We make site-security equipment in small series and sell it through dealers.
Their customers want night rounds of warehouses, campuses and car parks covered without a guard walking each one, so we need a wheeled security patrol robot.

1. We will build 200 a year. Assembly is by hand, and we cannot have hardened moulds or press tools made for this product.
2. At most 1,200 mm long, 700 wide and 1,500 high in every pose, and 120 kg.
3. A 48 V machine that patrols for 8 hours at a mean 180 W, then recharges itself at a dock within 5 hours.
4. 1.5 m/s on the level. It must go up and down ramps of 1 in 12, and turn round without reversing between walls 4 m apart.
5. It must cross 20 mm thresholds and pass over a 60 mm high object lying between its wheels, even with the body at its lowest.
6. It navigates by our partner's lidar: 96 mm across, 72 high, four M4 threads on a 70 circle underneath. The lidar needs 270 degrees of clear view, centred ahead.
7. Live pictures all round, day and night. Also one visible and one thermal camera, at least 1.1 m above the floor, aimed together at any bearing and from 40 degrees down to 80 up.
8. It must not drive off a step, and must stop when it touches anything ahead or behind. A stop button at least 600 mm above the floor (IEC 60204-1) halts all motion.
9. Outdoor use in rain, IP55.
10. A 15.6 inch screen module (356 by 200 mm, 394 wide over its ears) facing people in front, a loudspeaker, and warning lights to the front and both sides.
11. A key holder must be able to push a dead robot away. Fuses must be reachable without lifting off the bodywork.

---

**What the floor asks of the wheels**

I size the drive and the structure at the 120 kg limit. A ramp of 1 in 12 with 3% rolling drag needs 120 × 9.81 × (0.083 + 0.03) = 133 N. The threshold is far harder. With 270 mm tyres, a front wheel standing against a 20 mm edge needs a push of √(135² − 115²)/115 = 0.61 of its load. With half the weight in front that is 362 N, or 49 Nm at the driven axle. So the threshold sets the torque and the ramp does not.

The first choice is how to steer. Skid steering needs no linkage, but on a 660 mm wheelbase and 470 mm track it must scrub all four tyres: 0.7 × 1,177 N × 0.33 m = 272 Nm. That is 578 N, or 78 Nm, on each side, in every turn of an eight-hour shift. I steer the front wheels and drive the rear ones instead.

One bought transaxle with a 750 W motor, 24:1 reducer, differential and spring-applied brake gives 24 Nm to each rear wheel, 48 at peak. The threshold takes slightly more than the pair's rated 48 Nm and about half their peak. At 125 rpm the wheels run at 2π × 0.135 × 125/60 = 1.77 m/s. The brake acts through the differential, so it holds only as well as the rear tyre with the poorer grip. One icy tyre could let it roll down a ramp, so each rear wheel needs its own spring-applied brake. Whether the pair fits between arms and rims, and can be held open within the 180 W, is to be checked.

The steering servo turns a crank with two tie rods. The king pins stand 45 mm inboard of the tyres' middles. If a front wheel cannot roll, it resists with 294 N × 0.7 × 0.045 m = 9.3 Nm, so both need 19 Nm near mid-travel against 25 rated and 40 peak. The linkage ratio changes toward full lock, so I will measure the torque there.

A rigid frame with a rocking axle would also keep four tyres down, but it would pass every joint in the paving up to the cameras. I spring both ends. In front, equal wishbones keep the wheels upright. Their springs, 5 mm wire on a 37 mm mean diameter with 4.5 coils, give 27 N/mm. The damper stands at 62 of the arm's 128 mm, so the wheel sees 27 × 0.484² = 6.3 N/mm and has 25 mm of travel each way.

At the rear the whole transaxle swings on two arms 148 mm long. They are short because the battery bay ends just ahead of them. The price is that drive torque lifts the tail and can top out the dampers. How far it lifts is to be tested.

**A low pack and a narrow spine**

Eight hours at 180 W is 1,440 Wh, which is exactly 48 V × 30 Ah. The lithium iron phosphate pack weighs 14 kg and lies between the axles, just above the belly plate.

Around it I weld a frame of mild steel tube. Two 31.75 mm square rails run from end to end, with 4.76 mm laser-cut bulkheads beneath them that carry the suspension pivots. A folded tub would need its own bend tooling or many joints to take point loads from dampers and mast. Sawn tube and cut plate need only a welding fixture. Where a bolt crosses a tube I weld in a solid plug and drill it afterwards through a jig plate, so welding distortion of up to 3 mm does not move the holes.

An aluminium deck closes the frame at 316 mm. The electronics sit above it on a rubber-mounted tray. The main units below it are sealed themselves: pack, transaxle, servo and sensors.

**Eyes on a fixed mast**

A telescopic mast would need sliding seals and moving cables, and the 1,500 mm limit makes it unnecessary. A fixed tube of 88.9 × 3 mm aluminium puts the aimed cameras at 1,263 mm. The hardest push it can take is the one that tips the robot: fore and aft, 1,177 N × 0.33/1.2 = 324 N at 1.2 m. That puts 198 Nm on the mast's foot, about 12 MPa. Room for cables sets the diameter, not strength.

The lidar could go on top of the mast with an unbroken view, but there it would look over low obstacles close by. I put it just above the roof, 127 mm ahead of the mast. The mast then hides 2 × asin(44.5/127) = 41 degrees astern.

Below the head a ring has eight windows, with four night cameras and four infrared lamps alternating. Above it, two pods share one tilt shaft on a head that pans without end over a slip ring.

Both axes use the same drive: a small stepper, a 2:1 belt and a 50:1 worm. 0.06 Nm × 2 × 50 × 0.35 gives 2.1 Nm. Two 1 kg pods at 98 mm need about 0.1 Nm to reach 60 degrees/s in 0.2 s, so the rest is for seals, wind and cold grease. A spur gearhead would need a brake to hold aim when the stop circuit cuts its supply. The worm's 4.2 degree lead angle holds without one. A tolerance ring slips at 4 Nm if somebody forces the head. The wheel is hobbed without a throat, so each pair has to be run in and reset by hand.

**Bodywork that lifts over the mast**

At 200 a year without hardened moulds, the large skins are vacuum-formed ABS, painted. The top shell and side panels meet along the creases, where bent strips behind the seams locate and bond them. The fascia, tail and nose are cut from 4 mm sheet, the last two bent hot. The rims are sand-cast and turned, and the suspension's arms and knuckles are milled from aluminium. The pods are sawn from one aluminium profile, about 47 m a year.

Chassis, tray and battery are assembled first. The looms are tied to a stalk on the tower, and the mast is lowered over it. The wired shell then comes down over the mast, followed by collar, camera ring and head.

For service the shell slides up the mast. The main fuses and the shell's plugs lie behind a hatch of 340 by 127 mm at the tail. Battery, steering servo and rear axle come out downward, with the guard rails on stands.

**Stopping**

The button, either contact edge or the hand-release switch drops two relays. Drive, steering, pan and tilt lose their supply and the brake, unless it is lifted by hand, closes in about 30 ms. Near anything, lidar and sonars hold the robot to 0.15 m/s. It then stops in 0.15 × 0.03 s = 4.5 mm plus 0.15²/(2 × 1.1) = 10 mm on a wet 5 degree fall. I allow up to 19 mm, still inside the 24 mm by which each edge leads the body. At full speed the edges could not do this. The edges are 284 mm wide, on rails screwed to the frame's end plates, so they leave the tyres uncovered.

**Against the brief**

1. Volume: not shown, the hours of forming, welding and assembly for about four robots a week have to be worked out. Tooling: met for moulds and press tools, but the pods' profile needs an extrusion die. Their gaskets are knife-cut, which saves a steel-rule die; may the extrusion die stay?
2. Size: met, at 1,078 by about 600 by 1,323 mm, about 650 wide with the front wheels at full lock and 1,360 high with the pods tilted. Mass: to be tested, the design figure is 100 kg.
3. Endurance: missed as the pack ages. A new pack gives 1,440/180 = 8.0 h, with no reserve for cold or ageing, and at 80% it gives 6.4 h. It must grow to 37.5 Ah, which still holds 30 Ah at 80%. At the same length and height that pack is 225 mm wide, between keel rails 229 apart, which leaves no room for the straps' feet, nor for the fuse's cap, 8 mm proud of its side, to pass the rails from below. How it is held and put in has to be worked out, and an aged pack in frost is to be tested. Recharge time: met with the pack as drawn, 30 Ah at 8 A in 3.75 h. 37.5 Ah takes 4.7 of the 5 h even before the current tapers at the end, so the dock may have to give more than its 10 A. The dock, and how the robot finds it, aren't in the model yet.
4. Speed: met, 1.77 m/s. Ramps: driving met by calculation, 133 N × 0.135 m = 18 Nm of the rated 48, holding missed until each rear wheel has its own brake. Only the rear wheels brake, so I limit descents to 5 degrees, and steeper sites are excluded. Turning: met, the outer front corner sweeps a radius of about 1.72 m, so 3.45 m between walls.
5. Thresholds: to be tested, since a standing start needs friction of 0.61. A wet floor may give less, so a run-up or tyres with more grip have to be worked out. Clearance: about 70 mm under the belly at full bump, which meets the 60 only while the tyres wear and squash by less than 10; if they lose more, the belly must rise.
6. Lidar fit: met, four M4 screws on a 70 mm circle. Lidar view: met, 311 degrees. The mast leaves 319, and the stop button's head hides 2 × asin(20/300) = 8 more astern.
7. Camera height: met, 1,263 mm. Aim: met, any bearing, 45 down to 90 up. All-round picture: to be tested, as each ring camera must cover 90 degrees, and the four 1 W lamps must light that far enough by night.
8. Steps: to be tested. The drop sensors should see 1.75 m ahead of the front axle against a longest stop of about 1.6 m. Touch: missed wherever the edges do not reach. They span 284 of the 600 mm width, 116 to 140 mm above the floor. Each end needs a full-width sprung bumper, low ahead of the tyres but clear of a 20 mm threshold, and high enough between them to pass a 60 mm object, both at full bump, with contact strips above. They must leave the drop sensors' view and the charging contacts free, and the bumper's travel has to be worked out. Button: met, its head stands at 640 mm and sinks to about 615 at full bump. On a riser of 28 mm it would sink to 585 there; this one is 58 mm tall, which also leaves 15 mm for tyres that wear and squash.
9. IP55: to be tested.
10. Lights and loudspeaker: met, with a light bar and two chevrons in front, two lamps on each side and a 90 mm speaker. Screen: missed in part, its window is 344 by 180 mm, so a picture 194 high loses 7 mm at top and bottom. Pane and frame must grow 14 mm taller and the nose as much longer, since its surround has only 16 mm left above and below the pane. That would move the nose's upper edge 9 mm back, but the lidar's plinth starts 4 mm behind it, so both have to be worked out together.
11. Pushing: not shown. A key-locked handle lifts the brake; with one on each rear wheel it must lift both. Rolling takes 1,177 × 0.03 = 35 N, but the drag of the dead motor through 24:1, and how the 100:1 steering is turned without power, have to be worked out. Fuses: met, the main ones lie behind eight screws, and the pack's own sits under a sealed screw cap on its left side, which a hand reaches through the guard. The small ones for the ring and the pods sit on their boards at the top of the mast, out of reach, so they are self-resetting.

One more limit is mine, and it is missed. A sideways push of 981 × 0.235/1.2 = 192 N at 1.2 m tips a 100 kg robot, and at the very top, 1,360 mm with the pods tilted, 0.235/1.36 = 17% of its weight is enough. The track must widen and the mast shorten until a push of a fifth of its weight at the very top cannot tip it. The track can gain only 40 mm, to 690 at full lock, which allows a top at 255/0.2 = 1,275 mm; so the mast must lose at least 85 of the 1,360 with the pods tilted, and the cameras come down to 1,178. The tyres would then stand about 9 mm outside the fenders, so arms, shafts and bodywork have to be worked out with the track.

The model that follows doesn't yet have the brake on each rear wheel, the larger pack, the dock, the full-width bumpers, the taller screen window with its longer nose, or the wider track and shorter mast. All of these must be settled before you release it.

design.py (build123d, millimetres) builds the pieces and their assembly, and ends with product, the parts list, where each made piece names the folder of its shop programs. Its other words: bodies: what moves as one, the first standing still; joins: how the copies of a body hold; joints: a tree, each at 0 in the pose drawn; stops: copies that meet at the end of a range; loops: pins that close a linkage; couples: gears, screws, belts and cables; rolls: how it runs on the floor; springs: their two ends; cables: drawn only; order: each copy with the way it comes from, and how far; show: about six seconds of the product at work; along: threaded on before the wire is fixed; bends: pressed aside as the other moves; yearly: how many are made in a year; spec: the ratings, loads, sizes and flows of such a product; drives: what moves each axis; harnesses: wires and cables with their ends, holds and runs, cut to length. Part 1 of 5:

FILE: design.py
"""Wheeled security patrol robot. The nose points to -y, the robot's left is +x."""
import functools
from math import acos, atan, atan2, cos, degrees, hypot, pi, radians, sin, sqrt, tan

from build123d import *


# ---------------------------------------------------------------- stock and fits
SHEET_THIN, SHEET, SHEET_THICK, PLATE, PLATE_THICK = 1.52, 1.9, 3.04, 4.76, 7.94
TUBE, TUBE_SMALL, TUBE_POST, TUBE_WALL = 31.75, 25.4, 15.875, 2
CLEAR = {3: 3.4, 4: 4.5, 5: 5.5, 6: 6.6, 8: 9, 10: 11}  # clearance holes, ISO 273
PITCH = {3: 0.5, 4: 0.7, 5: 0.8, 6: 1, 8: 1.25, 10: 1.5, 12: 1.75}
CLINCH = {3: (4.2, 6.3, 1.5), 4: (5.4, 7.9, 2), 5: (6.4, 8.7, 2), 6: (8.7, 11, 4)}  # clinch nuts: shank, body, height
RUBBER_T, RUBBER_FITTED = 1, 0.8  # flat gaskets
SIDES = (1, -1)
X, Y, Z = Vector(1, 0, 0), Vector(0, 1, 0), Vector(0, 0, 1)

# ---------------------------------------------------------------- main axes
AXLE_Y, WHEEL_X, WHEEL_R, TYRE_W = 330, 235, 135, 84
MAST_Y, LIDAR_Y, PLINTH_Z, HEAD_Z, TILT_Z = -148, -275, 585, 1213, 1266

# ---------------------------------------------------------------- shell: corners of the facets on the left side
WALL, PANEL, CREASE_R, BOND = 3.4, 4, 8, 0.12  # formed wall, flat panels, radius of the creases, glue line
FENDER_WALL = 3.1  # the sheet draws thinnest over the fenders, where the lamps seal
FLANK_X, FENDER_X = 263, 288  # the nose's cheeks lie flat in the flanks, so that a side panel rests on the router's table
BELT_X, BELT_RISE = 298, 1  # the widest crease rises toward the tail, degrees
BELT_FRONT, CHIN, JAW = Vector(BELT_X, -409, 449), Vector(FLANK_X, -492, 351), Vector(FLANK_X, -486, 268)
BELT = Plane((0, BELT_FRONT.Y, BELT_FRONT.Z)).rotated((BELT_RISE, 0, 0))
BELT_LENGTH, FLARE_DROP, NOSE_LENGTH = 938, 82, 218
BELT_REAR = BELT.from_local_coords((BELT_X, BELT_LENGTH, 0))
NOSE_SLOPE = degrees(atan2(BELT_FRONT.Z - CHIN.Z, BELT_FRONT.Y - CHIN.Y))
NOSE = Plane((0, CHIN.Y, CHIN.Z)).rotated((NOSE_SLOPE, 0, 0))  # y runs up the nose, z out of it
BROW = NOSE.from_local_coords((248, NOSE_LENGTH, 0))
RIDGE, TAIL_TOP = Vector(216, -125, 566), Vector(276, 503, 496)
TAIL_KNEE, TAIL_FOOT = Vector(FENDER_X, 477, 392), Vector(FENDER_X, 457, 284)
FENDER_RAMP = 36
FRONT_FENDER, REAR_FENDER = (-402, -240), (264, 580)
SILL_Z, ARCH_Z = 284, 312
SILL = [(-450, JAW.Z, 20), (-382, ARCH_Z, 20), (-254, ARCH_Z, 12), (-222, SILL_Z, 5), (236, SILL_Z, 12), (268, ARCH_Z, 12), (405, ARCH_Z, 10), (420, SILL_Z, 5)]
PLINTH = [(0, -333), (24, -333), (58, -299), (84, -190), (84, -52), (0, -52)]
PLINTH_DRAFT, PLINTH_BACK = 12, 50
LAMPS, LAMP_L, LAMP_H, LAMP_STUDS = ((-324, 397), (348, 406)), 136, 34, 96
GRILLE, GRILLE_PITCH, GRILLE_HOLE = (-176, -285), 18, 6
MAST_HOLE, LIDAR_HOLE = 133, 99
BONNET = Plane((0, BROW.Y, BROW.Z), x_dir=X, z_dir=X.cross(RIDGE - BROW))
FASCIA = Plane((0, JAW.Y, JAW.Z), x_dir=X, z_dir=X.cross(CHIN - JAW))
TAIL = Plane((0, TAIL_FOOT.Y, TAIL_FOOT.Z), x_dir=-X, z_dir=(TAIL_KNEE - TAIL_FOOT).cross(X))
TRANSOM = Plane((0, TAIL_KNEE.Y, TAIL_KNEE.Z), x_dir=-X, z_dir=(BELT_REAR - TAIL_KNEE).cross(X))
PANE_W, PANE_H, PANE_R, PANE_T, LENS_T, SCREEN_W, SCREEN_H, SCREEN_T, SCREEN_V = 352, 188, 6, 5, 3, 356, 200, 3.2, 107.5
GLAZING_GAP, GLAZING_BED, GLAZING_LEDGE = 1.5, 1, 4  # elastic adhesive round and under pane and lenses; 40 K strains it by 9% and 14%
SCREEN_FRAME, FRAME_T, FRAME_REBATE = (396, 200), 10, PANE_T + GLAZING_BED - PANEL  # carries the pane 9 off the screen; 200 N bends the pane by 3
SCREEN_BACK, INSERT_HOLE, SCREEN_EARS = 16, 5, [(a * 187, b * 70) for a in SIDES for b in SIDES]
CHEVRON, CHEVRON_W, LET_IN = [(222, 14), (259, 122), (218, 200)], 22, 0.15
LED_STRIP, LENS_SEAT_W, LENS_SEAT_V = (10, 90), 42, (7.5, 127)  # above its seat a lens lies on the top shell
LED_PLACE = Pos((Vector(CHEVRON[0]) + Vector(CHEVRON[1])) / 2) * Rot(Z=-Y.get_angle(Vector(CHEVRON[1]) - Vector(CHEVRON[0])))
LIGHT_BAR, LIGHT_BAR_V, FASCIA_NOTCH = (314, 22), 51, (158, 222, 26)
SONAR, SONAR_X, SONAR_V, TAIL_V = (48, 24), 208, 42, 70
BAR_RIM, BAR_DEPTH, SONAR_RIM, SONAR_DEPTH = 6, 12, 5, 13
ROOF = Plane((0, RIDGE.Y, RIDGE.Z), x_dir=X, z_dir=X.cross(TAIL_TOP - RIDGE))
KNEE_R, HATCH_W, HATCH_V, HATCH_LAP = 10, 340, (52, 72), 14  # the opening runs across the knee, from the tail's facet up the transom: 340 by 127
HATCH_SCREW_X = (HATCH_W + HATCH_LAP) / 2
HATCH_SCREWS = [(TAIL, [(s * x, v) for s in SIDES for x, v in ((70, HATCH_V[0] - HATCH_LAP / 2), (HATCH_SCREW_X, 62))]), (TRANSOM, [(s * HATCH_SCREW_X, v) for s in SIDES for v in (18, 64)])]
GASKET_T, RIVET_NUT, RIVET_HEAD = 1.5, (5, 17), (7, 1)  # the hatch is screwed down onto the rivet nuts' heads, which squeezes its foam by a third
ISOLATOR_AT, EXHAUST_AT, PANEL_HOLE = (-232, 42), (228, 39), 22.3  # on the transom; IEC 60947-5-1 panel hole
FAN, FAN_T, FAN_HOLES, FILTER_T, BOSS_D = 60, 15, 50, 4, 16
FILTER_WALL, FILTER_PLAY, FILTER_MAT, FILTER_BARB, GUARD_NECK = 1.2, 0.2, 3, (0.4, 12), 2  # the filter's cover snaps behind the guard's rim: barb's catch and width
FAN_SCREWS = [(a * FAN_HOLES / 2, b * FAN_HOLES / 2) for a in SIDES for b in SIDES]
STOP_SEAT = ROOF.shift_origin(ROOF.from_local_coords((-125, 116)))  # beside the mast; the button's head stands 640 above the floor, and 615 at full bump
RISER_D, RISER_H, RISER_PCD, RISER_HOLE = 56, 58, 46, 34  # the button's terminals are reached through the hole
STRIP_T, STRIP_LEG, BELT_STRIP, TAIL_STRIP_L, CORNER_STRIP_L = 3, 18, (34, 902), 540, 40  # bent strips that back and locate the shell's seams
NOSE_LIP, NOSE_FLAT_V, FASCIA_RISE = 11, 9, 2  # the nose's lower edge is bent down and laps the fascia inside
BOW_V, BOW_L = (250, 440), 460  # two tubes under the rear roof
BOX_Y, BOX_BACK_Y, BOX_TOP, BOX_FOOT = -488, -456, (136, 274), (125, 147)
BOX_BOSSES = [(s * 98, z) for s in SIDES for z in (175, 250)]
BOX_DRAFT, BOX_SCREW_Z, BOX_LUG_L, BOX_WALL = 4, 231, 30, 3.6
EDGE_Z, EDGE_L, EDGE_RAIL_L, EDGE_SCREW_X, EDGE_HOLE = 128, 284, 244, 80, 15
EDGE_DEPTH, EDGE_POST_L = 40, 46  # each contact edge leads the body by 24; the rear one stands on posts
CLEAT_L, CLEAT_H, CLEAT_FOOT, CLEAT_HEEL, CLEAT_HOLE = 60, 40, 40, 15, 28
CLEATS = [(FENDER_X, -290), (FLANK_X, -80), (FENDER_X, 298), (FENDER_X, 415)]  # bonded in while screwed to a jig plate with the deck's holes
FEET_Y, FOOT_REACH = (-172, 0, 195), 26  # the flanks stand on the outriggers

# ---------------------------------------------------------------- frame, behind the guards
FRAME_TOP, BELLY_Z, RAIL_X, KEEL_X, NOSE_PLATE_Y, TAIL_PLATE_Y = 316, 100, 62, 127, -450, 442
RAIL_Z, RAIL_UNDER, KEEL_UNDER, DECK_TOP = FRAME_TOP - TUBE / 2, FRAME_TOP - TUBE, BELLY_Z + SHEET_THICK, FRAME_TOP + SHEET
BAY_FRONT, BAY_BACK, BRACE_Z, OUTRIGGER_Y, OUTRIGGER_L, LUG_REACH = -175, 145, 225, 200, 180, 32
BAY_Y, BAY_L = (BAY_FRONT + BAY_BACK) / 2, BAY_BACK - BAY_FRONT
GUARD_X, GUARD_Z, GUARD_LEAN = 245, 141, 30
GUARD_Y = OUTRIGGER_Y - (RAIL_UNDER - GUARD_Z) * tan(radians(GUARD_LEAN))
GUARD_LEG_L, GUARD_POST_L = (RAIL_UNDER - GUARD_Z) / cos(radians(GUARD_LEAN)), RAIL_UNDER - GUARD_Z - TUBE_SMALL / 2
GUARD_HOLE, GUARD_HOLE_Y, GUSSET_X, GUSSET_Y, GUSSET_HOLE = 10, 35, 252, 146, (157, 258)
TAIL_CLEAT = (CLEATS[-1][0] - WALL - CLEAT_HOLE, CLEATS[-1][1])  # its screw passes through the tail outrigger
DECK_RAIL_Y, DECK_BOLT_X, VENT = (-415, 420), 175, 4
DECK_SEAL, DECK_GAP = (10, 5), 6.5  # foam strip inside the shell, and what the deck's edge leaves of its width
DECK_BOLTS = [(s * x, y) for s in SIDES for x, y in [(RAIL_X, DECK_RAIL_Y[0]), (DECK_BOLT_X, -OUTRIGGER_Y), (DECK_BOLT_X, OUTRIGGER_Y), (RAIL_X, DECK_RAIL_Y[1])]]
HOOD, HOOD_X, HOOD_WALL, HOOD_FLANGE, HOOD_OPENING = (110, 68, 38), 93, 2, (122, 98), (100, 62)
HOOD_SCREWS, HOOD_NUT, HOOD_NUT_HEAD = [(0, s * 41) for s in SIDES], 6, 9  # like the hatch, a hood is screwed down onto its rivet nuts' heads
GROMMET_Y, GROMMET_HOLE, GROMMET_BORE, BUNG_T = (-425, -250, 110, 215, 425), 32, 26, 8
BELLY_BOLTS, STRAP_Y, STRAP_X = (-125, 0, 125), (BAY_Y - 75, BAY_Y + 75), 104
BATTERY, BATTERY_PLUG, BATTERY_PAD, PAD_FREE = (180, 306, 160), (120, 95), 4, 6  # the straps squeeze the pads by a third
CHARGE_Z, CHARGE_BLOCK, CHARGE_SCREW_X, CONTACT_X, CONTACT = 205, (170, 44, 18), 75, 34, (54, 26)
CONTACT_POCKET, POST_D, POST_FLANGE, POST_PROUD = 2, 10, (14, 2), 0.1  # each contact is clamped onto a brass post, metal to metal
POST_L = CHARGE_BLOCK[2] - CONTACT_POCKET + POST_PROUD
# The four drop sensors see from level to 60 degrees down; the front pair from straight ahead to 60 degrees outward, where the tyres run at full lock.
DROP_X, DROP_Y, DROP_DIP, DROP_TOE = 160, (-463, 455), 30, (30, 5)
DROP_W, DROP_FLANGE, DROP_LEG, DROP_SCREWS = 30, 21, 64, [(s * 8, -13) for s in SIDES]
DROP_PLACES = [Pos(s * DROP_X, y, FRAME_TOP) * Rot(Z=90 - 90 * k - s * k * toe) for k, y, toe in zip((-1, 1), DROP_Y, DROP_TOE) for s in SIDES]  # y looks outward
DROP_FACE = Plane((-Z).rotate(Axis.X, -DROP_DIP) * DROP_LEG, x_dir=X, z_dir=Y.rotate(Axis.X, -DROP_DIP))
RELEASE_AT, INTAKE_AT = (-94, 244), (-160, -110)  # the brake's release handle on the tail plate; the intake fan on the deck

# ---------------------------------------------------------------- suspension and steering
PIVOT_X, KING_X, ARM_Z, ARM_T, FORK, BUSH_FLANGE = 62, 190, (112, 182), 19, 40, 1.8
PIN_L, PIN_D, BUSH_D = 2 * (FORK + 2), 12.7, 15
SHIM_D, SHIM_T = 20, 1  # every welded fork is this much wider than what it holds; a peel shim takes up what the welding leaves
ARM_L, ARM_NOSE, DAMPER_X, DAMPER_L, STROKE, EYE_W = KING_X - PIVOT_X, 100, 124, 150, 12, 20
ARM_NECK, ARM_EYE_D, JOINT, JOINT_SHOULDER = 26, 36, (26, 9, 22), 1.5  # ball joint: outside, width, ball
EYE_WASHER, BUMP_STOP = (8.4, 24, 2), (24, 27)  # the bump stop takes the last 5 of the stroke
SPRING_D, SPRING_WIRE, SPRING_COILS, SPRING_FITTED, SPRING_FREE, SPRING_FOOT = 42, 5, 4.5, 76, 90, 124
BALL_W, STEER_ARM, CRANK_ARM, TIE_Z, TIE_SHORT, TIE_AF = 20, (-22, 86), (16, 86), 150, 28, 15.875
TIE_L = KING_X + STEER_ARM[0] - CRANK_ARM[0] - 2 * TIE_SHORT
SERVO_Z, SERVO_PCD, SERVO_PLATE_T, SERVO_PLATE_SCREW_X, CRANK_T, STEER_RANGE = 162, 52, 12, 30, 16, 28
WHEEL_LOCK = (-24, 33.5)  # outer and inner wheel at the ends of the crank's range
TIE_LOCK, TIE_SWING = (-37, 35), 9.3  # a tie rod against the crank, from lock to lock and from droop to bump
CRANK_GATE = 39  # the bulkhead stops the crank at 30 degrees, 6 short of the linkage's dead centre
KNUCKLE_R, STUB_TAIL, CRANK_BORE = 15, 18, 14
CRANK_KEYWAY, HUB_KEYWAY = (5, 9.3), (6, 12.8)  # DIN 6885: width, depth from the axis
SWING_Y, SWING_X, AXLE_PCD, AXLE_TUBE = BAY_BACK + PLATE + LUG_REACH, 111, 56, 36
SWING_PIN_L, SWING_L = 2 * (SWING_X + ARM_T + 2), AXLE_Y - SWING_Y
REAR_DAMPER = Vector(SWING_X + ARM_T + EYE_W / 2, OUTRIGGER_Y + TUBE / 2 + LUG_REACH, RAIL_Z)
MOTOR_AT = (-72, 73)  # the drive motor's axis from the rear axle
BRAKE_R, BRAKE_LEVER_Z = 38, 12
RELEASE_ARM, RELEASE_L = 57, 30  # where the release cable pulls the brake's lever; the body of its handle
FREEWHEEL_SWITCH = (11, 20, 8)  # on the brake's side; the lever holds its plunger down only while the brake is engaged

# ---------------------------------------------------------------- wheels; z runs outward from the tyre's middle
RIM_R, RIM_LIP, RIM_HALF, RIM_SEAT, DISC, HUB_FACE = 84, 90, 38, 32, 31, 24
RIM_WALL, RIM_SCREWS, RIM_LEAD_IN = 8, 8, (1.2, 5)  # the inner flange is screwed on, and squeezes the tyre's beads
TYRE_GRIP = 2  # on the knurled seat and on each bead: holds 110 Nm, 80 with the widest tyre bore, against a peak of 48
WHEEL_PCD, HUB_D, HUB_FLANGE_D, HUB_FLANGE_T, HUB_IN, HUB_OUT, HUB_NUT = 100, 60, 118, 15, -24, 33, 17
AXLE_WASHER, SEAT_PRESS = (13, 28, 4), 0.02  # seats of rings that turn are N7
WHEEL_BEARING, HEAD_BEARING, WORM_BEARING = (20, 47, 14), (20, 32, 7), (5, 13, 4)  # 6204, 6804, 695

# ---------------------------------------------------------------- electronics tray
TRAY_X, TRAY_FRONT, TRAY_BACK, TRAY_H, MOUNT_H, STANDOFF, BOARD_T = 228, -42, 404, 28, 15, 8, 1.6
TRAY_Z = DECK_TOP + MOUNT_H
TRAY_TOP, BOARD_Z = TRAY_Z + SHEET, TRAY_Z + STANDOFF
TRAY_MOUNTS = [(40, -20), (-40, -20), (205, 300), (-205, 264)]
UNITS = {  # middle, size, screws along x
    "Computer": ((-148, 62), (136, 160, 55), (-36, 36)), "Router": ((-140, 212), (100, 76, 32), (0,)),
    "Steering driver": ((145, 8), (110, 56, 30), (0,)), "Drive controller": ((145, 104), (136, 84, 38), (-50, 50)),
    "Contactor": ((92, 200), (52, 44, 56), (0,)), "Converter 24 V": ((180, 188), (70, 36, 30), (0,)),
    "Converter 12 V": ((180, 247), (70, 36, 30), (0,))}
UNIT_EAR = 6
BOARDS = {"Power board": (146, 110), "Controller board": (176, 116), "Head board": (36, 94)}
BOARD_AT, BOARD_INSET = {"Power board": (119, 334), "Controller board": (-128, 336)}, 4.5
BOARD_POSTS = {"Power board": [(10, 4)], "Controller board": [(12, 24), (12, -28)]}
KEY_PLUG_X, KEY_NOTCH = -47, 34  # the isolator's plug leaves the power board through the tray's rear wall
TIE_MOUNT, TIE_MOUNT_H, LANE_X, DECK_LANE_X = 16, 6, 28, 22

# ---------------------------------------------------------------- mast, lidar and camera ring
TOWER_Z, TOWER_LEG, TOWER_BOLT_Y = 579, 52, 85
TOWER_LEG_L = TOWER_Z - PLATE_THICK - DECK_TOP - PLATE
MAST_D, MAST_WALL, FOOT_D, FOOT_T, FOOT_PCD, MAST_TOP, MAST_CAP_T, MAST_CAP_PCD, MAST_BORE = 88.9, 3, 130, 10, 112, 1092, 6, 70, 56
MAST_Z = TOWER_Z + FOOT_T
MAST_L = MAST_TOP - MAST_CAP_T - MAST_Z
AIR_SENSOR_Z, MICROPHONE_Z = 1020, 963
COLLAR_D, COLLAR_H, COLLAR_SCREW_Z, COLLAR_LIFT, COLLAR_FOAM = 146, 24.5, 19.5, 2, 3
COLLAR_GROOVE = (92.9, 11.5, 14.8)  # diameter, from, to; the O-ring is squeezed 20%
MAST_LEAD_IN = (2, 20, 0.5)  # length, angle, radius of its edges: the collar's O-ring goes on over the cap (ISO 3601-2)
SENSOR_THREAD, SENSOR_MOUTH = 12, 13  # M12 x 1, countersunk because that O-ring slides across
PEDESTAL_D, V_RING = 95, (6, 9)  # V-ring VA-95: section, fitted height; its lip lies on the roof, 4 outside the hole
STALK_Y, STALK_L = 24, 305  # carries the cables inside the mast
LIDAR_D, LIDAR_Z, LIDAR_H, LIDAR_PCD, LIDAR_CAP_D, CAP_SKIRT = 96, 597, 72, 70, 126, (3, 8)
BAND_D, BAND_FLOOR, RING_D, RING_BORE, RING_Z, RING_TOP, RING_PCD = 122, 5, 118, 98, 1115, 1178, 110
WINDOW_Z, WINDOW, WINDOW_FLOOR, WINDOW_T, WINDOWS = 1153, (40, 30), 54.5, 2, 8
RING_BOARD_D, RING_BOARD_PCD, SPACER_H = 92, 82, 5
RING_CAMERA, RING_CAMERA_R, BARREL_D = (20, 14), 47.5, 12  # square body: side, length; its face from the mast's axis; its plain barrel
CARRIER, CARRIER_SCREWS = (68, 96), [(s * 6, 7) for s in SIDES]  # one flat ring is screwed onto all four cameras and keeps their horizons level
NECK_D, NECK_FLANGE, NECK_SPIGOT, NECK_DRAIN = 101, 4, 4, 5

# ---------------------------------------------------------------- pan-tilt head
HEAD_X, HEAD_Y, HEAD_TOP, HEAD_R, BASE_T, CHEEK_T = 52, 64, 1320, 10, 6, 12.7
BASE_TOP, CHEEK_X, CHEEK_MID = HEAD_Z + BASE_T, HEAD_X - CHEEK_T, HEAD_X - CHEEK_T / 2
CHEEK_SCREW_Y, COVER_SCREW_Y, SEAL, SEAT_FLOOR = 48, 44, (24, 32, 4), 1.7
COVER_LEG_SCREW_Z, CORD, CORD_REBATE = BASE_TOP + 14, 3, 2  # square foam cord under the cover
PAN_HUB_Z, PAN_HUB_PCD, SPINDLE_PCD, SPINDLE_TOP, SLIP_RING_Z, SLIP_RING_SEAT = 1188, 56, 36, 1244, 1236, 15.5
MODULE, WHEEL_TEETH, WORM_PD, WORM_L, WORM_W, WHEEL_FACE, BACKLASH = 0.8, 50, 11, 18, 15, 8, 0.04
WORM_V, WORM_LEAD, LEAD_ANGLE = (MODULE * WHEEL_TEETH + WORM_PD) / 2, pi * MODULE, degrees(atan(MODULE / WORM_PD))
# A worm block slides 0.75 each way on a rib, to set the mesh. Each pair is run in and set again until the wheel's teeth bear over 3.5: 330 MPa at 2 Nm.
RIB_U, RIB_W, RIB_H, BLOCK_TOP, BLOCK_FRONT, BLOCK_BACK, BLOCK_HOLE = 9.5, 10, 2, 9, 8, 33.5, 5.5
WHEEL_SCREW_Z, BLOCK_U, BLOCK_SCREWS, PLATE_SCREWS, KEEPER_V = 9.5, 21, [(RIB_U, 15.5), (RIB_U, 27)], [(15, 4), (15, -9)], 9.6
CLUTCH, CIRCLIP, SPINDLE_CLIP = (26, 28), (24.9, 1.2), (19, 1.2)  # tolerance ring: inside, outside; DIN 471: groove, thickness
DIMPLE, DIMPLE_PILOT, CONE_TIP, CONE_SPREAD = 3.4, (2, 2), 1, 28  # seats of the cone-point screws in the shafts, two to each hub
WORM_SEAT, STOP_PIN_SEAT, BELT_TAKE_UP = 13.03, 4.97, 0.8
STEPPER_AT, STEPPER, STEPPER_L, STEPPER_HOLES, STEPPER_THREAD = (15, 32.3), 42, 25, 31, 4.5  # NEMA 17
PULLEY_D, PULLEY_U, READER_U = (9.7, 19.9), -25, -22.5  # GT2, 16 and 32 teeth
TILT_UP, TILT_DOWN, STOP_R = 90, 45, 22
POD_X, POD_W, POD_LOW, POD_HIGH, POD_Y, POD_R, POD_WALL = 55.5, 84, -49, 53, 60, 10, 3
POD_END = POD_Y - RUBBER_FITTED
POD_SCREWS = [(s * (POD_W / 2 - 7), z) for s in SIDES for z in (POD_LOW + 7, POD_HIGH - 7)]
LENS_D, LENS_Z, CAMERA_SCREW_Y, SHIELD_SCREW_Y, SHIELD_DROP, SHIELD_Y = 56, -3, 20, 35, 38, (-76, 66)
SHAFT_X, SHAFT_BORE, CABLE_HOLE_X = 67, 13, -4
HEAD_BOARD_AT = (44, 1269)

# ---------------------------------------------------------------- sockets of the bought units on the tray
SOCKET_H, ANTENNA_X, ANTENNA_Y = 3, -38, (-26, 0, 26)
SOCKET_SIZE = {"XT60": (18, 11), "XT30": (13, 8), "MR60": (22, 11), "MR30": (16, 8), "RJ45": (17, 15), "USB-C": (12, 7), "Micro-Fit": (20, 10), "JST": (18, 8), "ferrule": (14, 14), "lead": (16, 8)}
SOCKETS = {  # unit, plug, place along the face, height; they face the middle of the tray, those for the shell face the tail
    "pc_power": ("Computer", "Micro-Fit 2x1", 68, 18), "pc_can": ("Computer", "JST XH 2", 48, 18), "pc_video": ("Computer", "Micro-Fit 2x6", -22, 18),
    "pc_lan": ("Computer", "RJ45", 24, 34), "pc_screen": ("Computer", "USB-C", -56, 20), "pc_audio": ("Computer", "JST PH 2", -56, 34),
    "net_power": ("Router", "Micro-Fit 2x1", 28, 16), "net_pc": ("Router", "RJ45", -27, 18), "net_lidar": ("Router", "RJ45", -9, 18), "net_head": ("Router", "RJ45", 9, 18),
    "steer_power": ("Steering driver", "XT30", 18, 11), "steer_phases": ("Steering driver", "MR30", -16, 9), "steer_encoder": ("Steering driver", "JST XH 4", -16, 19), "steer_can": ("Steering driver", "JST XH 2", 3, 19),
    "drive_power": ("Drive controller", "XT60", 4, 12), "drive_phases": ("Drive controller", "MR60", 27, 12), "drive_encoder": ("Drive controller", "JST PH 8", 27, 26), "drive_can": ("Drive controller", "JST XH 5", -26, 26),
    "main_in": ("Contactor", "ferrule", 11, 18), "main_out": ("Contactor", "ferrule", -11, 18), "main_coil": ("Contactor", "JST XH 4", 0, 46),
    "dc24": ("Converter 24 V", "lead", 0, 14), "dc12": ("Converter 12 V", "lead", 0, 14)}


def socket_place(key):
    """A socket's mouth in its unit's own frame, and the way out of it."""
    name, _, y, z = SOCKETS[key]
    (x, _), (width, depth, _), _ = UNITS[name]
    if key in ("pc_screen", "pc_audio"):
        return Vector(y, depth / 2 + SOCKET_H, z), Y
    out = -X if x > 0 else X
    return out * (width / 2 + SOCKET_H) + Vector(0, y, z), out


def unit_sockets(name):
    return [(*socket_place(key), SOCKET_SIZE[row[1].split()[0]]) for key, row in SOCKETS.items() if row[0] == name]


# ================================================================ modelling helpers
def frame(origin, z, x=None):
    """A place whose z axis points along z."""
    z = Vector(z)
    return Plane(origin, x_dir=x or (Y if abs(z.X) > 0.9 else X - z * z.X / z.length ** 2), z_dir=z).location


def facet(a, b, c, outward):
    """The plane through three corners, looking outward."""
    normal = (Vector(b) - a).cross(Vector(c) - a)
    return Plane(a, z_dir=normal if normal.dot(outward) > 0 else -normal)


def both_sides(facets):
    flip = lambda v: Vector(-v.X, v.Y, v.Z)
    return facets + [Plane(flip(f.origin), z_dir=flip(f.z_dir)) for f in facets if abs(f.z_dir.X) > 1e-6]


def faceted(facets, inset, low, high, rounded=True):
    """A block cut back to the facets and moved in by inset, with round creases."""
    with BuildPart() as body:
        block(low, high)
        for plane in facets:
            split(bisect_by=plane.offset(-CREASE_R if rounded else -inset), keep=Keep.BOTTOM)
        if rounded:
            offset(amount=CREASE_R - inset, kind=Kind.ARC)
    return body.part


def block(low, high, mode=Mode.ADD):
    """A box between two corners."""
    add(Solid.make_box(*(Vector(high) - Vector(low)), Plane(low)), mode=mode)


def rod(d, start, way, length, mode=Mode.ADD):
    """A round boss from start along way."""
    add(Solid.make_cylinder(d / 2, length, Plane(start, z_dir=way)), mode=mode)


def outline(points, plane=Plane.XY):
    """A closed sketch through corners (x, y). A third number rounds the corner, or chamfers it if negative."""
    corners, runs = [Vector(p[0], p[1]) for p in points], []
    for k, (corner, point) in enumerate(zip(corners, points)):
        size = point[2] if len(point) > 2 else 0
        back, ahead = (corners[k - 1] - corner).normalized(), (corners[(k + 1) % len(corners)] - corner).normalized()
        half = acos(max(-1, min(1, back.dot(ahead)))) / 2
        if size > 0:
            runs.append([corner + back * size / tan(half), corner + (back + ahead).normalized() * size * (1 / sin(half) - 1), corner + ahead * size / tan(half)])
        else:
            runs.append([corner - back * size, corner - ahead * size] if size else [corner])
    edges = []
    for run, following in zip(runs, runs[1:] + runs[:1]):
        edges += [Edge.make_three_point_arc(*run)] if len(run) == 3 else [Edge.make_line(*run)] if len(run) == 2 else []
        edges += [Edge.make_line(run[-1], following[0])] if (run[-1] - following[0]).length > 1e-6 else []
    face = Face(Wire(edges))
    return plane.location * (face if face.normal_at().Z > 0 else -face)


def mirrored(points):
    """The right half of an outline, and its mirror image."""
    return [*points, *[(-p[0], *p[1:]) for p in points[::-1]]]


def panel(width, height, r, at=(0, 0), plane=Plane.XY):
    """A rectangle with round corners."""
    return outline([(at[0] + a * width / 2, at[1] + b * height / 2, r) for a, b in ((1, -1), (1, 1), (-1, 1), (-1, -1))], plane)


def section(points):
    """Half the section (r, z) of a turned piece."""
    return outline(points, Plane.XZ)


def folded(points, t, r, plane=Plane.XY):
    """The section of bent sheet: one face runs through the points, the metal lies to its left; r is the inside radius."""
    line = [Vector(p) for p in points]
    lefts = [Z.cross(b - a).normalized() for a, b in zip(line, line[1:])]
    near, far = [], []
    for p, a, b in zip(line, lefts[:1] + lefts, lefts + lefts[-1:]):
        turn, q = a.cross(b).Z, p + (a + b) * t / (1 + a.dot(b))
        near.append((p.X, p.Y, 0 if abs(turn) < 1e-9 else r + t * (turn > 0)))
        far.append((q.X, q.Y, 0 if abs(turn) < 1e-9 else r + t * (turn < 0)))
    return outline(near + far[::-1], plane)


def circle_of(pcd, count, first=0.0):
    return [(pcd / 2 * cos(radians(first + 360 * k / count)), pcd / 2 * sin(radians(first + 360 * k / count))) for k in range(count)]


def corners_of(width, height):
    return [(a * width / 2, b * height / 2) for a in SIDES for b in SIDES]


def holes(d, spots, plane=Plane.XY, reach=600):
    """Through holes, square to the plane."""
    add([Solid.make_cylinder(d / 2, 2 * reach, Plane(plane.from_local_coords((*p, -reach)), z_dir=plane.z_dir)) for p in spots], mode=Mode.SUBTRACT)


def tapped(size, depth, spots, plane):
    """Blind threads under the plane, with the tap drill's run-out and point."""
    pitch = PITCH[size]
    core, end = round(size - pitch + 0.01, 1) / 2, depth + 3 * pitch
    tool = Solid.revolve(section([(0, 0), (size / 2, 0), (size / 2, -depth), (core, -depth), (core, -end), (0, -end - 0.6 * core)]), 360, Axis.Z)
    add([plane.location * Pos(*p) * tool for p in spots], mode=Mode.SUBTRACT)


def countersunk(size, spots, plane, depth=30):
    """Holes for ISO 10642 heads, flush with the plane."""
    head, shank = 1.12 * size, CLEAR[size] / 2
    tool = Solid.revolve(section([(0, 0), (head, 0), (shank, shank - head), (shank, -depth), (0, -depth)]), 360, Axis.Z)
    add([plane.location * Pos(*p) * tool for p in spots], mode=Mode.SUBTRACT)


def dimples(spots):
    """Countersunk seats in a shaft along z: (place on its surface, way in)."""
    pilot, depth = DIMPLE_PILOT[0] / 2, DIMPLE_PILOT[1]
    tool = Solid.revolve(section([(0, 0.2), (DIMPLE / 2 + 0.2, 0.2), (pilot, pilot - DIMPLE / 2), (pilot, -depth), (0, -depth - 0.6 * pilot)]), 360, Axis.Z)
    add([frame(at, -way) * tool for at, way in spots], mode=Mode.SUBTRACT)


def key_slot(width, depth, low, high):
    block((0, -width / 2, low), (depth, width / 2, high), Mode.SUBTRACT)


def under(z=0.0):
    """The plane of a face that looks down."""
    return Plane((0, 0, z), x_dir=X, z_dir=-Z)


def sleeve(bore, outside, length):
    with BuildPart() as ring:
        with BuildSketch():
            Circle(outside / 2)
            Circle(bore / 2, mode=Mode.SUBTRACT)
        extrude(amount=length)
    return ring.part


def square_tube(size, length, cross_holes=(), first=0.0, last=0.0):
    """A sawn length along z with mitred ends; cross_holes: (diameter, z) along y."""
    with BuildPart() as tube:
        with BuildSketch(Plane.XY.offset(-size)):
            RectangleRounded(size, size, TUBE_WALL)
            Rectangle(size - 2 * TUBE_WALL, size - 2 * TUBE_WALL, mode=Mode.SUBTRACT)
        extrude(amount=length + 2 * size)
        split(bisect_by=Plane.XY.rotated((0, -first, 0)))
        split(bisect_by=Plane.XY.offset(length).rotated((0, -last, 0)), keep=Keep.BOTTOM)
        for d, z in cross_holes:
            holes(d, [(0, z)], Plane.XZ)
    return tube.part


# ================================================================ standard parts
CAP_HEAD, BUTTON_HEAD = {3: 5.5, 4: 7, 5: 8.5, 6: 10, 8: 13, 10: 16}, {3: 5.7, 4: 7.6, 5: 9.5, 6: 10.5, 8: 14, 10: 17.5}
CAP_KEY, BUTTON_KEY = {3: 2.5, 4: 3, 5: 4, 6: 5, 8: 6, 10: 8}, {3: 2, 4: 2.5, 5: 3, 6: 4, 8: 5, 10: 6}
NUT = {4: (7, 3.2, 5), 5: (8, 4.7, 6.2), 6: (10, 5.2, 7), 8: (13, 6.8, 9.2), 10: (16, 8.4, 11.4), 12: (18, 10.8, 14.4)}  # flats, hexagon, with insert
WASHER = {4: (4.3, 9, 0.8)}  # bore, outside, thickness


def hexagon(flats, z=0.0):
    return outline(circle_of(flats / cos(pi / 6), 6), Plane.XY.offset(z))


def screw(kind, d, length):
    tip, cap, button = [(d / 2, -length, -min(0.12 * d, 0.6)), (0, -length)], CAP_HEAD[d] / 2, BUTTON_HEAD[d] / 2
    head, key = {"ISO4762": ([(0, d), (cap, d, -0.1 * d), (cap, 0), (d / 2, 0)], CAP_KEY[d]),
                 "ISO7380": ([(0, 0.55 * d), (0.42 * button, 0.55 * d), (0.9 * button, 0.22 * d), (button, 0.08 * d), (button, 0), (d / 2, 0)], BUTTON_KEY[d]),
                 "ISO10642": ([(0, 0), (1.12 * d, 0), (d / 2, -0.62 * d)], BUTTON_KEY[d]),
                 "ISO4026": ([(0, 0), (d / 2, 0)], d / 2), "ISO4027": ([(0, 0), (d / 2, 0)], d / 2)}[kind]
    if kind == "ISO4027":
        tip[0] = (d / 2, -length, (CONE_TIP - d) / 2)
    with BuildPart() as part:
        revolve(section(head + tip), Axis.Z)
        extrude(hexagon(key, head[0][1]), -0.45 * d, mode=Mode.SUBTRACT)
    return part.part


def nut(d, thin):
    flats, height, top = NUT[d]
    with BuildPart() as part:
        extrude(hexagon(flats), d / 2 if thin else height)
        if not thin:
            revolve(section([(0, height), (0.47 * flats, height), (0.4 * flats, top), (0, top)]), Axis.Z)
        holes(d, [(0, 0)])
    return part.part


def clinch_nut(d):
    shank, body, height = CLINCH[d]
    with BuildPart() as part:
        revolve(section([(d / 2, -0.9), (shank / 2, -0.9), (shank / 2, 0), (body / 2, 0), (body / 2, height), (d / 2, height)]), Axis.Z)
    return part.part


def insert(d, length):
    with BuildPart() as part:
        revolve(section([(d / 2, 0), (d / 2 + 0.5, 0), (d / 2 + 0.5, -length), (d / 2, -length)]), Axis.Z)
    return part.part


def dowel(d, length):
    with BuildPart() as part:
        revolve(section([(0, 0), (d / 2, 0, -0.4), (d / 2, length, -0.4), (0, length)]), Axis.Z)
    return part.part


@functools.cache
def standard(name):
    """A standard part by its designation."""
    kind, size = name.split()
    if kind == "ORING":
        bore, cord = map(float, size.split("x"))
        return Torus((bore + cord) / 2, cord / 2)
    d, length = [*map(int, size.lstrip("M").split("x")), 0][:2]
    if kind in ("ISO10511", "ISO4035"):
        return nut(d, kind == "ISO4035")
    others = {"CLINCH": lambda: clinch_nut(d), "STANDOFF": lambda: sleeve(d, CLINCH[d][0], length),
              "INSERT": lambda: insert(d, length), "ISO8734": lambda: dowel(d, length), "ISO7089": lambda: sleeve(*WASHER[d])}
    return others[kind]() if kind in others else screw(kind, d, length)


@functools.cache
def bearing_ring(sizes, inner):
    bore, outside, width = sizes
    race = bore + 0.32 * (outside - bore)
    return sleeve(bore, race, width) if inner else sleeve(race + 0.6, outside, width)


# ================================================================ shell
@functools.cache
def roof_skin(inset, relief=0.0):
    """All above the belt crease, with the plinth, in the belt's frame. The forming plug has relief round the plinth."""
    roof = [NOSE.offset(-BOND), facet(BROW, RIDGE, BROW + X, Z), facet(RIDGE, TAIL_TOP, RIDGE + X, Z), facet(TAIL_TOP, BELT_REAR, TAIL_TOP + X, Z), facet(BELT_FRONT, BELT_REAR, RIDGE, X)]
    plinth = [Plane.XY.offset(PLINTH_Z)]
    for a, b in zip(PLINTH, PLINTH[1:]):
        lean = radians(PLINTH_BACK if b == PLINTH[-1] else PLINTH_DRAFT)
        plinth.append(Plane((*a, PLINTH_Z), z_dir=(Vector(b) - Vector(a)).cross(Z).normalized() * cos(lean) + Z * sin(lean)))
    with BuildPart() as skin:
        add(BELT.to_local_coords(faceted(both_sides(roof), inset, (-400, -600, BELT_FRONT.Z - 20), (400, 700, 700))))
        add(BELT.to_local_coords(faceted(both_sides(plinth), inset + relief, (-400, -600, BROW.Z - 12), (400, 700, 700))))
    return skin.part


@functools.cache
def flank_skin(inset):
    """The left side below the belt crease, run on past its trim line: flare, flank and two fenders."""
    low, high = (200, -540, 230), (320, 570, 500)
    waist = BELT.from_local_coords((FLANK_X, 0, -FLARE_DROP))
    upright = lambda a, b: facet(Vector(a), b, Vector(a) + Z, X)
    with BuildPart() as skin:
        add(faceted([facet(BELT_FRONT, BELT_REAR, waist, X)], inset, low, high, False))
        add(faceted([Plane.YZ.offset(FLANK_X)], inset, low, high, False))
        for front, back in (FRONT_FENDER, REAR_FENDER):
            ramps = [upright((FENDER_X, front), (FLANK_X, front - FENDER_RAMP)), upright((FENDER_X, back), (FLANK_X, back + FENDER_RAMP))]
            add(faceted([Plane.YZ.offset(FENDER_X), *ramps], inset, low, high, False))
    return skin.part


def on_roof(x, y, z=PLINTH_Z):
    """A place of the roof in the top shell's own plan."""
    return tuple(BELT.to_local_coords(Vector(x, y, z)))[:2]


def roof_openings():
    """What the router cuts from the top shell: mast, lidar, and the notch for the screen's frame."""
    notch = BELT.to_local_coords(NOSE.from_local_coords((0, SCREEN_V + SCREEN_H / 2 + 4.5, 0))).Y
    with BuildSketch() as plan:
        for y, d in ((MAST_Y, MAST_HOLE), (LIDAR_Y, LIDAR_HOLE)):
            with Locations(on_roof(0, y)):
                Circle(d / 2)
        add(panel(SCREEN_FRAME[0] + 4, notch + 20, 9, (0, notch / 2 - 10)))
    return plan.sketch


def make_top_shell():
    with BuildPart() as shell:
        add(roof_skin(0))
        add(roof_skin(WALL), mode=Mode.SUBTRACT)
        split(bisect_by=Plane.XY.offset(BOND))
        extrude(roof_openings(), 200, dir=Z, mode=Mode.SUBTRACT)
        x, y = on_roof(*GRILLE, BROW.Z)
        holes(GRILLE_HOLE, [(x + (i - 1.5) * GRILLE_PITCH, y + (j - 1.5) * GRILLE_PITCH) for i in range(4) for j in range(4) if i % 3 or j % 3])
        seat = Plane(BELT.location.inverse() * STOP_SEAT.location)
        holes(RISER_HOLE, [(0, 0)], seat, 10)
        holes(CLEAR[4], circle_of(RISER_PCD, 3), seat, 10)
    return shell.part


def flank_outline(plane=Plane.YZ):
    return outline([*SILL, (TAIL_FOOT.Y, TAIL_FOOT.Z), (TAIL_KNEE.Y, TAIL_KNEE.Z, KNEE_R + PANEL), *[(p.Y, p.Z) for p in (BELT_REAR, BELT_FRONT, CHIN, JAW)]], plane)


@functools.cache
def make_left_panel():
    with BuildPart() as side:
        add(flank_skin(0))
        add(flank_skin(WALL), mode=Mode.SUBTRACT)
        extrude(flank_outline(), 400, mode=Mode.INTERSECT)
        holes(10, LAMPS, Plane.YZ)
        holes(CLEAR[4], [(y + s * LAMP_STUDS / 2, z) for y, z in LAMPS for s in SIDES], Plane.YZ)
    return side.part


def make_right_panel():
    with BuildPart() as side:
        add(make_left_panel())
        mirror(about=Plane.YZ, mode=Mode.REPLACE)
    return side.part


def chevron(side, grow=0.0):
    (x0, v0), (x1, v1), (x2, v2) = CHEVRON
    line, half = [(x0, v0 - grow), (x1, v1), (x2, v2 + grow)], CHEVRON_W / 2 + grow
    return outline([(side * (x + half), v, 2) for x, v in line] + [(side * (x - half), v, 2) for x, v in line[::-1]])


def pane_outline(grow=0.0):
    return panel(PANE_W + 2 * grow, PANE_H + 2 * grow, PANE_R + max(grow, 0))


def make_nose_surround():
    widest, lip = NOSE.to_local_coords(BELT_FRONT).Y, NOSE.to_local_coords(CHIN - FASCIA.y_dir * NOSE_LIP)
    with BuildPart() as nose:
        extrude(outline(mirrored([(CHIN.X + (BELT_X - CHIN.X) * NOSE_FLAT_V / widest, NOSE_FLAT_V, 2), (BELT_X, widest, 6), (BROW.X, NOSE_LENGTH - 2, 4)])), PANEL)
        extrude(folded([(NOSE_FLAT_V + 1, PANEL), (PANEL * lip.Y / lip.Z, PANEL), (lip.Y, lip.Z)], PANEL, PANEL, Plane.YZ), FLANK_X - WALL - BOND, both=True)
        for opening in (Pos(0, SCREEN_V) * pane_outline(GLAZING_GAP), chevron(1, GLAZING_GAP), chevron(-1, GLAZING_GAP)):
            extrude(opening, PANEL, mode=Mode.SUBTRACT)
    return nose.part


def make_nose_pane():
    with BuildPart() as pane:
        extrude(pane_outline(), PANE_T)
    return pane.part


def make_chevron_lens():
    with BuildPart() as lens:
        extrude(chevron(1), LENS_T)
    return lens.part


def frame_outline():
    return panel(*SCREEN_FRAME, 14)


def make_screen_frame():
    """Bonded behind the surround: the pane is bedded in its rebate, the screen is screwed to its back."""
    with BuildPart() as part:
        extrude(frame_outline(), -FRAME_T)
        extrude(pane_outline(GLAZING_GAP), -FRAME_REBATE, mode=Mode.SUBTRACT)
        extrude(pane_outline(-GLAZING_LEDGE), -FRAME_T, mode=Mode.SUBTRACT)
        holes(INSERT_HOLE, SCREEN_EARS)
    return part.part


def make_lens_seat():
    (x0, v0), (x1, v1), _ = CHEVRON
    edge = lambda s: [(x0 + (x1 - x0) * max(0, v - v0) / (v1 - v0) + s * LENS_SEAT_W / 2, v, 2) for v in LENS_SEAT_V[::s]]
    with BuildPart() as seat:
        extrude(outline(edge(1) + edge(-1)), STRIP_T)
        extrude(LED_PLACE * panel(LED_STRIP[0] + 2, LED_STRIP[1] + 2, 1), STRIP_T, mode=Mode.SUBTRACT)
    return seat.part


def glazing_seal(shape, thickness):
    """The bead round a pane of that outline, and the bed under its rim."""
    with BuildPart() as seal:
        extrude(Pos(Z=-GLAZING_BED) * shape(GLAZING_GAP), GLAZING_BED + thickness)
        extrude(shape(0), thickness, mode=Mode.SUBTRACT)
        extrude(shape(-GLAZING_LEDGE), -GLAZING_BED, mode=Mode.SUBTRACT)
    return seal.part


def make_pane_seal():
    return glazing_seal(pane_outline, PANE_T)


def make_left_lens_seal():
    return glazing_seal(lambda grow: chevron(1, grow), LENS_T)


def make_right_lens_seal():
    return glazing_seal(lambda grow: chevron(-1, grow), LENS_T)


def sonar_face(at=(0, 0), plane=Plane.XY, grow=0.0):
    return panel(SONAR[1] + 2 * grow, SONAR[0] + 2 * grow, SONAR[1] / 2 - 1, at, plane)


def make_fascia():
    inner, outer, rise = FASCIA_NOTCH
    with BuildPart() as fascia:
        extrude(outline(mirrored([(inner, rise, 12), (outer, 0, 20), (JAW.X, 0, 3), (CHIN.X, (CHIN - JAW).length + FASCIA_RISE, 1)])), PANEL)
        extrude(panel(LIGHT_BAR[0] + 0.6, LIGHT_BAR[1] + 0.6, 3, (0, LIGHT_BAR_V)), PANEL, mode=Mode.SUBTRACT)
        extrude([sonar_face((s * SONAR_X, SONAR_V), grow=0.3) for s in SIDES], PANEL, mode=Mode.SUBTRACT)
    return fascia.part


def tail_section(lift, t):
    """The section of a sheet that follows the tail's knee, lifted off the tail panel's inner face."""
    knee = TAIL_KNEE + (TAIL.z_dir + TRANSOM.z_dir) * lift / (1 + TAIL.z_dir.dot(TRANSOM.z_dir))
    return folded([(p.Y, p.Z) for p in (BELT_REAR + TRANSOM.z_dir * lift, knee, TAIL_FOOT + TAIL.z_dir * lift)], t, round(KNEE_R + PANEL - lift - t, 1), Plane.YZ)


@functools.cache
def hatch_field(grow):
    """The hatch's opening, square to both facets and grown all round."""
    with BuildPart() as field:
        for plane, edge, knee in ((TAIL, HATCH_V[0] - grow, (TAIL_KNEE - TAIL_FOOT).length + 5), (TRANSOM, HATCH_V[1] + grow, -5)):
            extrude(outline(mirrored([(HATCH_W / 2 + grow, knee), (HATCH_W / 2 + grow, edge, 8)]), plane), 12, both=True)
    return field.part


def fan_opening(plane):
    holes(FAN - 3, [(0, 0)], plane, 10)
    holes(CLEAR[4], FAN_SCREWS, plane, 10)


def make_tail_panel():
    with BuildPart() as tail:
        extrude(tail_section(0, PANEL), FENDER_X, both=True)
        height = TRANSOM.to_local_coords(BELT_REAR).Y
        extrude([outline([(s * FENDER_X, height - 30), (s * BELT_X, height), (s * FENDER_X, height)], TRANSOM) for s in SIDES], PANEL)
        add(hatch_field(0), mode=Mode.SUBTRACT)
        for plane, spots in HATCH_SCREWS:
            holes(RIVET_NUT[0], spots, plane, 10)
        holes(PANEL_HOLE, [ISOLATOR_AT], TRANSOM, 10)
        fan_opening(Plane(TRANSOM.location * Pos(*EXHAUST_AT)))
        extrude([sonar_face((s * SONAR_X, TAIL_V), TAIL, 0.3) for s in SIDES], PANEL, mode=Mode.SUBTRACT)
    return tail.part


def hatch_plate(lift, thickness, opening):
    with BuildPart() as hatch:
        extrude(tail_section(lift, thickness), FENDER_X, both=True)
        add(hatch_field(HATCH_LAP), mode=Mode.INTERSECT)
        for plane, spots in HATCH_SCREWS:
            holes(RIVET_HEAD[0] + 0.6 if opening else 3.8, spots, plane, 10)
        if opening:
            add(hatch_field(0), mode=Mode.SUBTRACT)
    return hatch.part


def make_hatch():
    return hatch_plate(PANEL + RIVET_HEAD[1], SHEET_THICK, False)


def make_hatch_gasket():
    return hatch_plate(PANEL, GASKET_T, True)


def rivet_nut(d, shank, head):  # drawn without the bulge that setting raises behind the panel
    r, length, height = d / 2, RIVET_NUT[1], RIVET_HEAD[1]
    with BuildPart() as part:
        revolve(section([(0, 2 - length), (r, 2 - length), (r, -6), (r + 0.3, -6), (r + 0.3, height), (head / 2, height), (head / 2, 0), (shank / 2, 0), (shank / 2, -length, -0.5), (0, -length)]), Axis.Z)
    return part.part


def make_hatch_nut():
    return rivet_nut(3, RIVET_NUT[0], RIVET_HEAD[0])


@functools.cache
def box_skin(inset):
    top, foot, draft = Vector(BOX_TOP[0], BOX_Y, BOX_TOP[1]), Vector(BOX_FOOT[0], BOX_Y, BOX_FOOT[1]), tan(radians(BOX_DRAFT))
    facets = [Plane(top, z_dir=-Y), facet(top, foot, top + Y + X * draft, X), facet(foot, foot + X, foot + Y - Z * draft, -Z), facet(top, top + X, top + Y + Z * 0.4, Z)]
    return faceted(both_sides(facets), inset, (-200, BOX_Y - 20, 100), (200, BOX_BACK_Y + 14, 350))

def box_lug_place(side):
    """Where a lug on the nose plate meets the inside of the box's wall; z runs along the lug, x toward the tail."""
    lean, y = atan2(BOX_TOP[0] - BOX_FOOT[0], BOX_TOP[1] - BOX_FOOT[1]), NOSE_PLATE_Y - PLATE - TUBE_POST / 2
    x = BOX_TOP[0] - (BOX_TOP[1] - BOX_SCREW_Z) * tan(lean) + (y - BOX_Y) * tan(radians(BOX_DRAFT)) - BOX_WALL / cos(lean) / cos(radians(BOX_DRAFT))
    return frame((side * x, y, BOX_SCREW_Z), (side * cos(lean), 0, -sin(lean)), Y)


BOX_LUG_END = Plane.XY.rotated((0, -BOX_DRAFT, 0))


def make_front_box():
    with BuildPart() as box:
        add(box_skin(0))
        add(box_skin(BOX_WALL), mode=Mode.SUBTRACT)
        split(bisect_by=Plane.XZ.offset(-BOX_BACK_Y))
        for s in SIDES:
            holes(CLEAR[5], [(0, 0)], Plane(box_lug_place(s) * BOX_LUG_END.location), 10)
    return box.part


def make_box_lug():  # takes the screw in the box's side
    with BuildPart() as lug:
        extrude(panel(TUBE_POST, TUBE_POST, 0), BOX_LUG_L, both=True)
        split(bisect_by=BOX_LUG_END, keep=Keep.BOTTOM)
        tapped(5, 10, [(0, 0)], BOX_LUG_END)
    return lug.part


BOSS_L = NOSE_PLATE_Y - PLATE - BOX_Y - BOX_WALL


def make_box_boss():
    return sleeve(6, BOSS_D, BOSS_L)


def cleat_section(foot):
    return folded([(-foot, 0), (-CLEAT_HEEL, 0), (0, CLEAT_HEEL), (0, CLEAT_H)], SHEET_THICK, 4, Plane.XZ)


def make_shell_cleat():
    with BuildPart() as cleat:
        extrude(cleat_section(CLEAT_FOOT), CLEAT_L / 2, both=True)
        holes(CLINCH[6][0], [(-CLEAT_HOLE, 0)])
    return cleat.part


def make_shell_foot():  # short enough to pass the tray
    with BuildPart() as foot:
        extrude(cleat_section(FOOT_REACH), CLEAT_L / 2, both=True)
    return foot.part


def seam_strip(upper, lower, insets, length, lower_leg=STRIP_LEG):
    """Lies along y inside a crease that points to +x. upper and lower run away from the crease along its two faces; the insets are the walls there."""
    upper, lower = Vector(upper).normalized(), Vector(lower).normalized()
    corner = (upper * insets[1] + lower * insets[0]) / upper.cross(lower).length
    with BuildPart() as strip:
        extrude(folded([corner + lower * lower_leg, corner, corner + upper * STRIP_LEG], STRIP_T, STRIP_T, Plane.XZ), length / 2, both=True)
    return strip.part


def make_belt_strip():
    return seam_strip((RIDGE.X - BELT_X, BELT.to_local_coords(RIDGE).Z), (FLANK_X - BELT_X, -FLARE_DROP), (WALL + BOND, WALL + BOND), BELT_STRIP[1] - BELT_STRIP[0])


def make_tail_strip():
    return seam_strip(*[tuple(p - BELT_REAR)[1:] for p in (TAIL_TOP, TAIL_KNEE)], (WALL + BOND, 0), TAIL_STRIP_L, HATCH_LAP)


def make_corner_strip():
    return seam_strip((-1, 0), (0, -1), (0, BOND), CORNER_STRIP_L)


def make_roof_bow():
    return square_tube(TUBE_SMALL, BOW_L)


def make_stop_riser():
    with BuildPart() as riser:
        revolve(section([(18, 0, -0.5), (RISER_D / 2, 0, -0.5), (RISER_D / 2, RISER_H, 3), (PANEL_HOLE / 2, RISER_H), (PANEL_HOLE / 2, RISER_H - PANEL), (18, RISER_H - PANEL)]), Axis.Z)
        tapped(4, 8, circle_of(RISER_PCD, 3), under())
    return riser.part


def make_edge_rail():
    with BuildPart() as rail:
        with BuildSketch():
            Rectangle(TUBE_SMALL, TUBE_SMALL)
        extrude(amount=EDGE_RAIL_L)
        holes(EDGE_HOLE, [(0, EDGE_RAIL_L / 2)], Plane.XZ)
        tapped(5, 11, [(0, s * EDGE_SCREW_X) for s in SIDES], Plane((0, TUBE_SMALL / 2, EDGE_RAIL_L / 2), x_dir=X, z_dir=Y))
    return rail.part


def make_edge_post():
    return sleeve(CLEAR[5], TUBE_SMALL, EDGE_POST_L)


# ---------------------------------------------------------------- bought units on the shell
def make_contact_edge():
    with BuildPart() as edge:
        extrude(outline([(-12, 0), (12, 0), (12, EDGE_DEPTH, 11), (-12, EDGE_DEPTH, 11)], Plane.YZ), EDGE_L / 2, both=True)
    return edge.part


def make_side_lamp():
    with BuildPart() as lamp:
        with BuildSketch(Plane.XY.offset(5)):
            SlotOverall(LAMP_L - 4, LAMP_H - 4)
        extrude(amount=7)
        fillet(lamp.edges().group_by(Axis.Z)[-1], 5)
    return lamp.part


def make_lamp_base():
    with BuildPart() as base:
        with BuildSketch():
            SlotOverall(LAMP_L, LAMP_H)
        extrude(amount=5)
        rod(8, (0, 0, 0), -Z, 10)
        for s in SIDES:
            rod(4, (s * LAMP_STUDS / 2, 0, 0), -Z, 10)
    return base.part


def make_lamp_gasket():
    with BuildPart() as gasket:
        with BuildSketch():
            SlotOverall(LAMP_L, LAMP_H)
        extrude(amount=RUBBER_T)
        extrude(panel(LAMP_STUDS + 26, LAMP_H - 12, 10), RUBBER_T, mode=Mode.SUBTRACT)
    return gasket.part


def make_light_bar():
    with BuildPart() as bar:
        extrude(panel(*LIGHT_BAR, 3), PANEL + 1)
        extrude(panel(LIGHT_BAR[0] + 2 * BAR_RIM, LIGHT_BAR[1] + 2 * BAR_RIM, 3), -BAR_DEPTH)
    return bar.part


def make_sonar():
    with BuildPart() as sonar:
        extrude(sonar_face(), 1)
        extrude(sonar_face(grow=SONAR_RIM), -SONAR_DEPTH)
        for s in SIDES:
            rod(16, (0, s * 12, 1), Z, 1.5)
    return sonar.part


def make_screen():
    with BuildPart() as screen:
        extrude(panel(SCREEN_W, SCREEN_H, 2), -SCREEN_T)
        extrude([panel(20, 14, 0.5, ear) for ear in SCREEN_EARS], -SCREEN_T)
        extrude(panel(260, 130, 4, (0, -3)), -SCREEN_BACK)
        holes(5, SCREEN_EARS)  # wide, so that the frame can grow with heat
    return screen.part


def make_chevron_strip():
    with BuildPart() as strip:
        extrude(panel(*LED_STRIP, 1), -4)
    return strip.part


def make_speaker():  # its flat membrane lies close under the bonnet, so that rain runs out by the lowest holes
    with BuildPart() as speaker:
        revolve(section([(0, -1), (37, -1), (38, 0), (45, 0), (45, -4), (40, -4), (22, -20), (22, -34), (0, -34)]), Axis.Z)
    return speaker.part


def make_fan():  # it blows toward its struts
    with BuildPart() as fan:
        extrude(panel(FAN, FAN, 4), -FAN_T)
        holes(FAN - 3, [(0, 0)])
        rod(26, (0, 0, -2), -Z, FAN_T - 2)
        for way in (X, Y):
            rod(3, way * (1 - FAN / 2) - Z * (FAN_T - 2), way, FAN - 2)
        holes(CLEAR[4], FAN_SCREWS)
    return fan.part


def fan_bars(top):
    extrude([panel(1.5, 2 * sqrt((FAN / 2 - 1) ** 2 - x * x), 0, (x, 0), Plane.XY.offset(top)) for x in (-20, -10, 0, 10, 20)], -FILTER_WALL)


def make_fan_guard():
    with BuildPart() as guard:
        extrude(panel(FAN, FAN, 4), GUARD_NECK - FILTER_T)
        extrude(panel(FAN - 1.6, FAN - 1.6, 4), -FILTER_T)
        holes(FAN - 3, [(0, 0)])
        fan_bars(0)
        countersunk(4, FAN_SCREWS, Plane.XY)
    return guard.part


def make_fan_filter():  # its cover, without the mat
    inside, (catch, width), top, ledge = FAN / 2 + FILTER_PLAY, FILTER_BARB, FILTER_MAT + FILTER_WALL, GUARD_NECK - FILTER_T
    rim = FILTER_PLAY - FILTER_T
    with BuildPart() as cover:
        extrude(panel(2 * (inside + FILTER_WALL), 2 * (inside + FILTER_WALL), 4 + FILTER_WALL, plane=Plane.XY.offset(rim)), top - rim)
        extrude(panel(2 * inside, 2 * inside, 4, plane=Plane.XY.offset(rim)), FILTER_MAT - rim, mode=Mode.SUBTRACT)
        holes(FAN - 3, [(0, 0)])
        fan_bars(top)
        for s in SIDES:
            block((-FAN, s * (width + 1) / 2 - 0.5, rim), (FAN, s * (width + 1) / 2 + 0.5, FILTER_MAT), Mode.SUBTRACT)
            extrude(outline([(s * inside, ledge), (s * (FAN / 2 - catch), ledge), (s * inside, rim)], Plane.XZ), width / 2, both=True)
    return cover.part
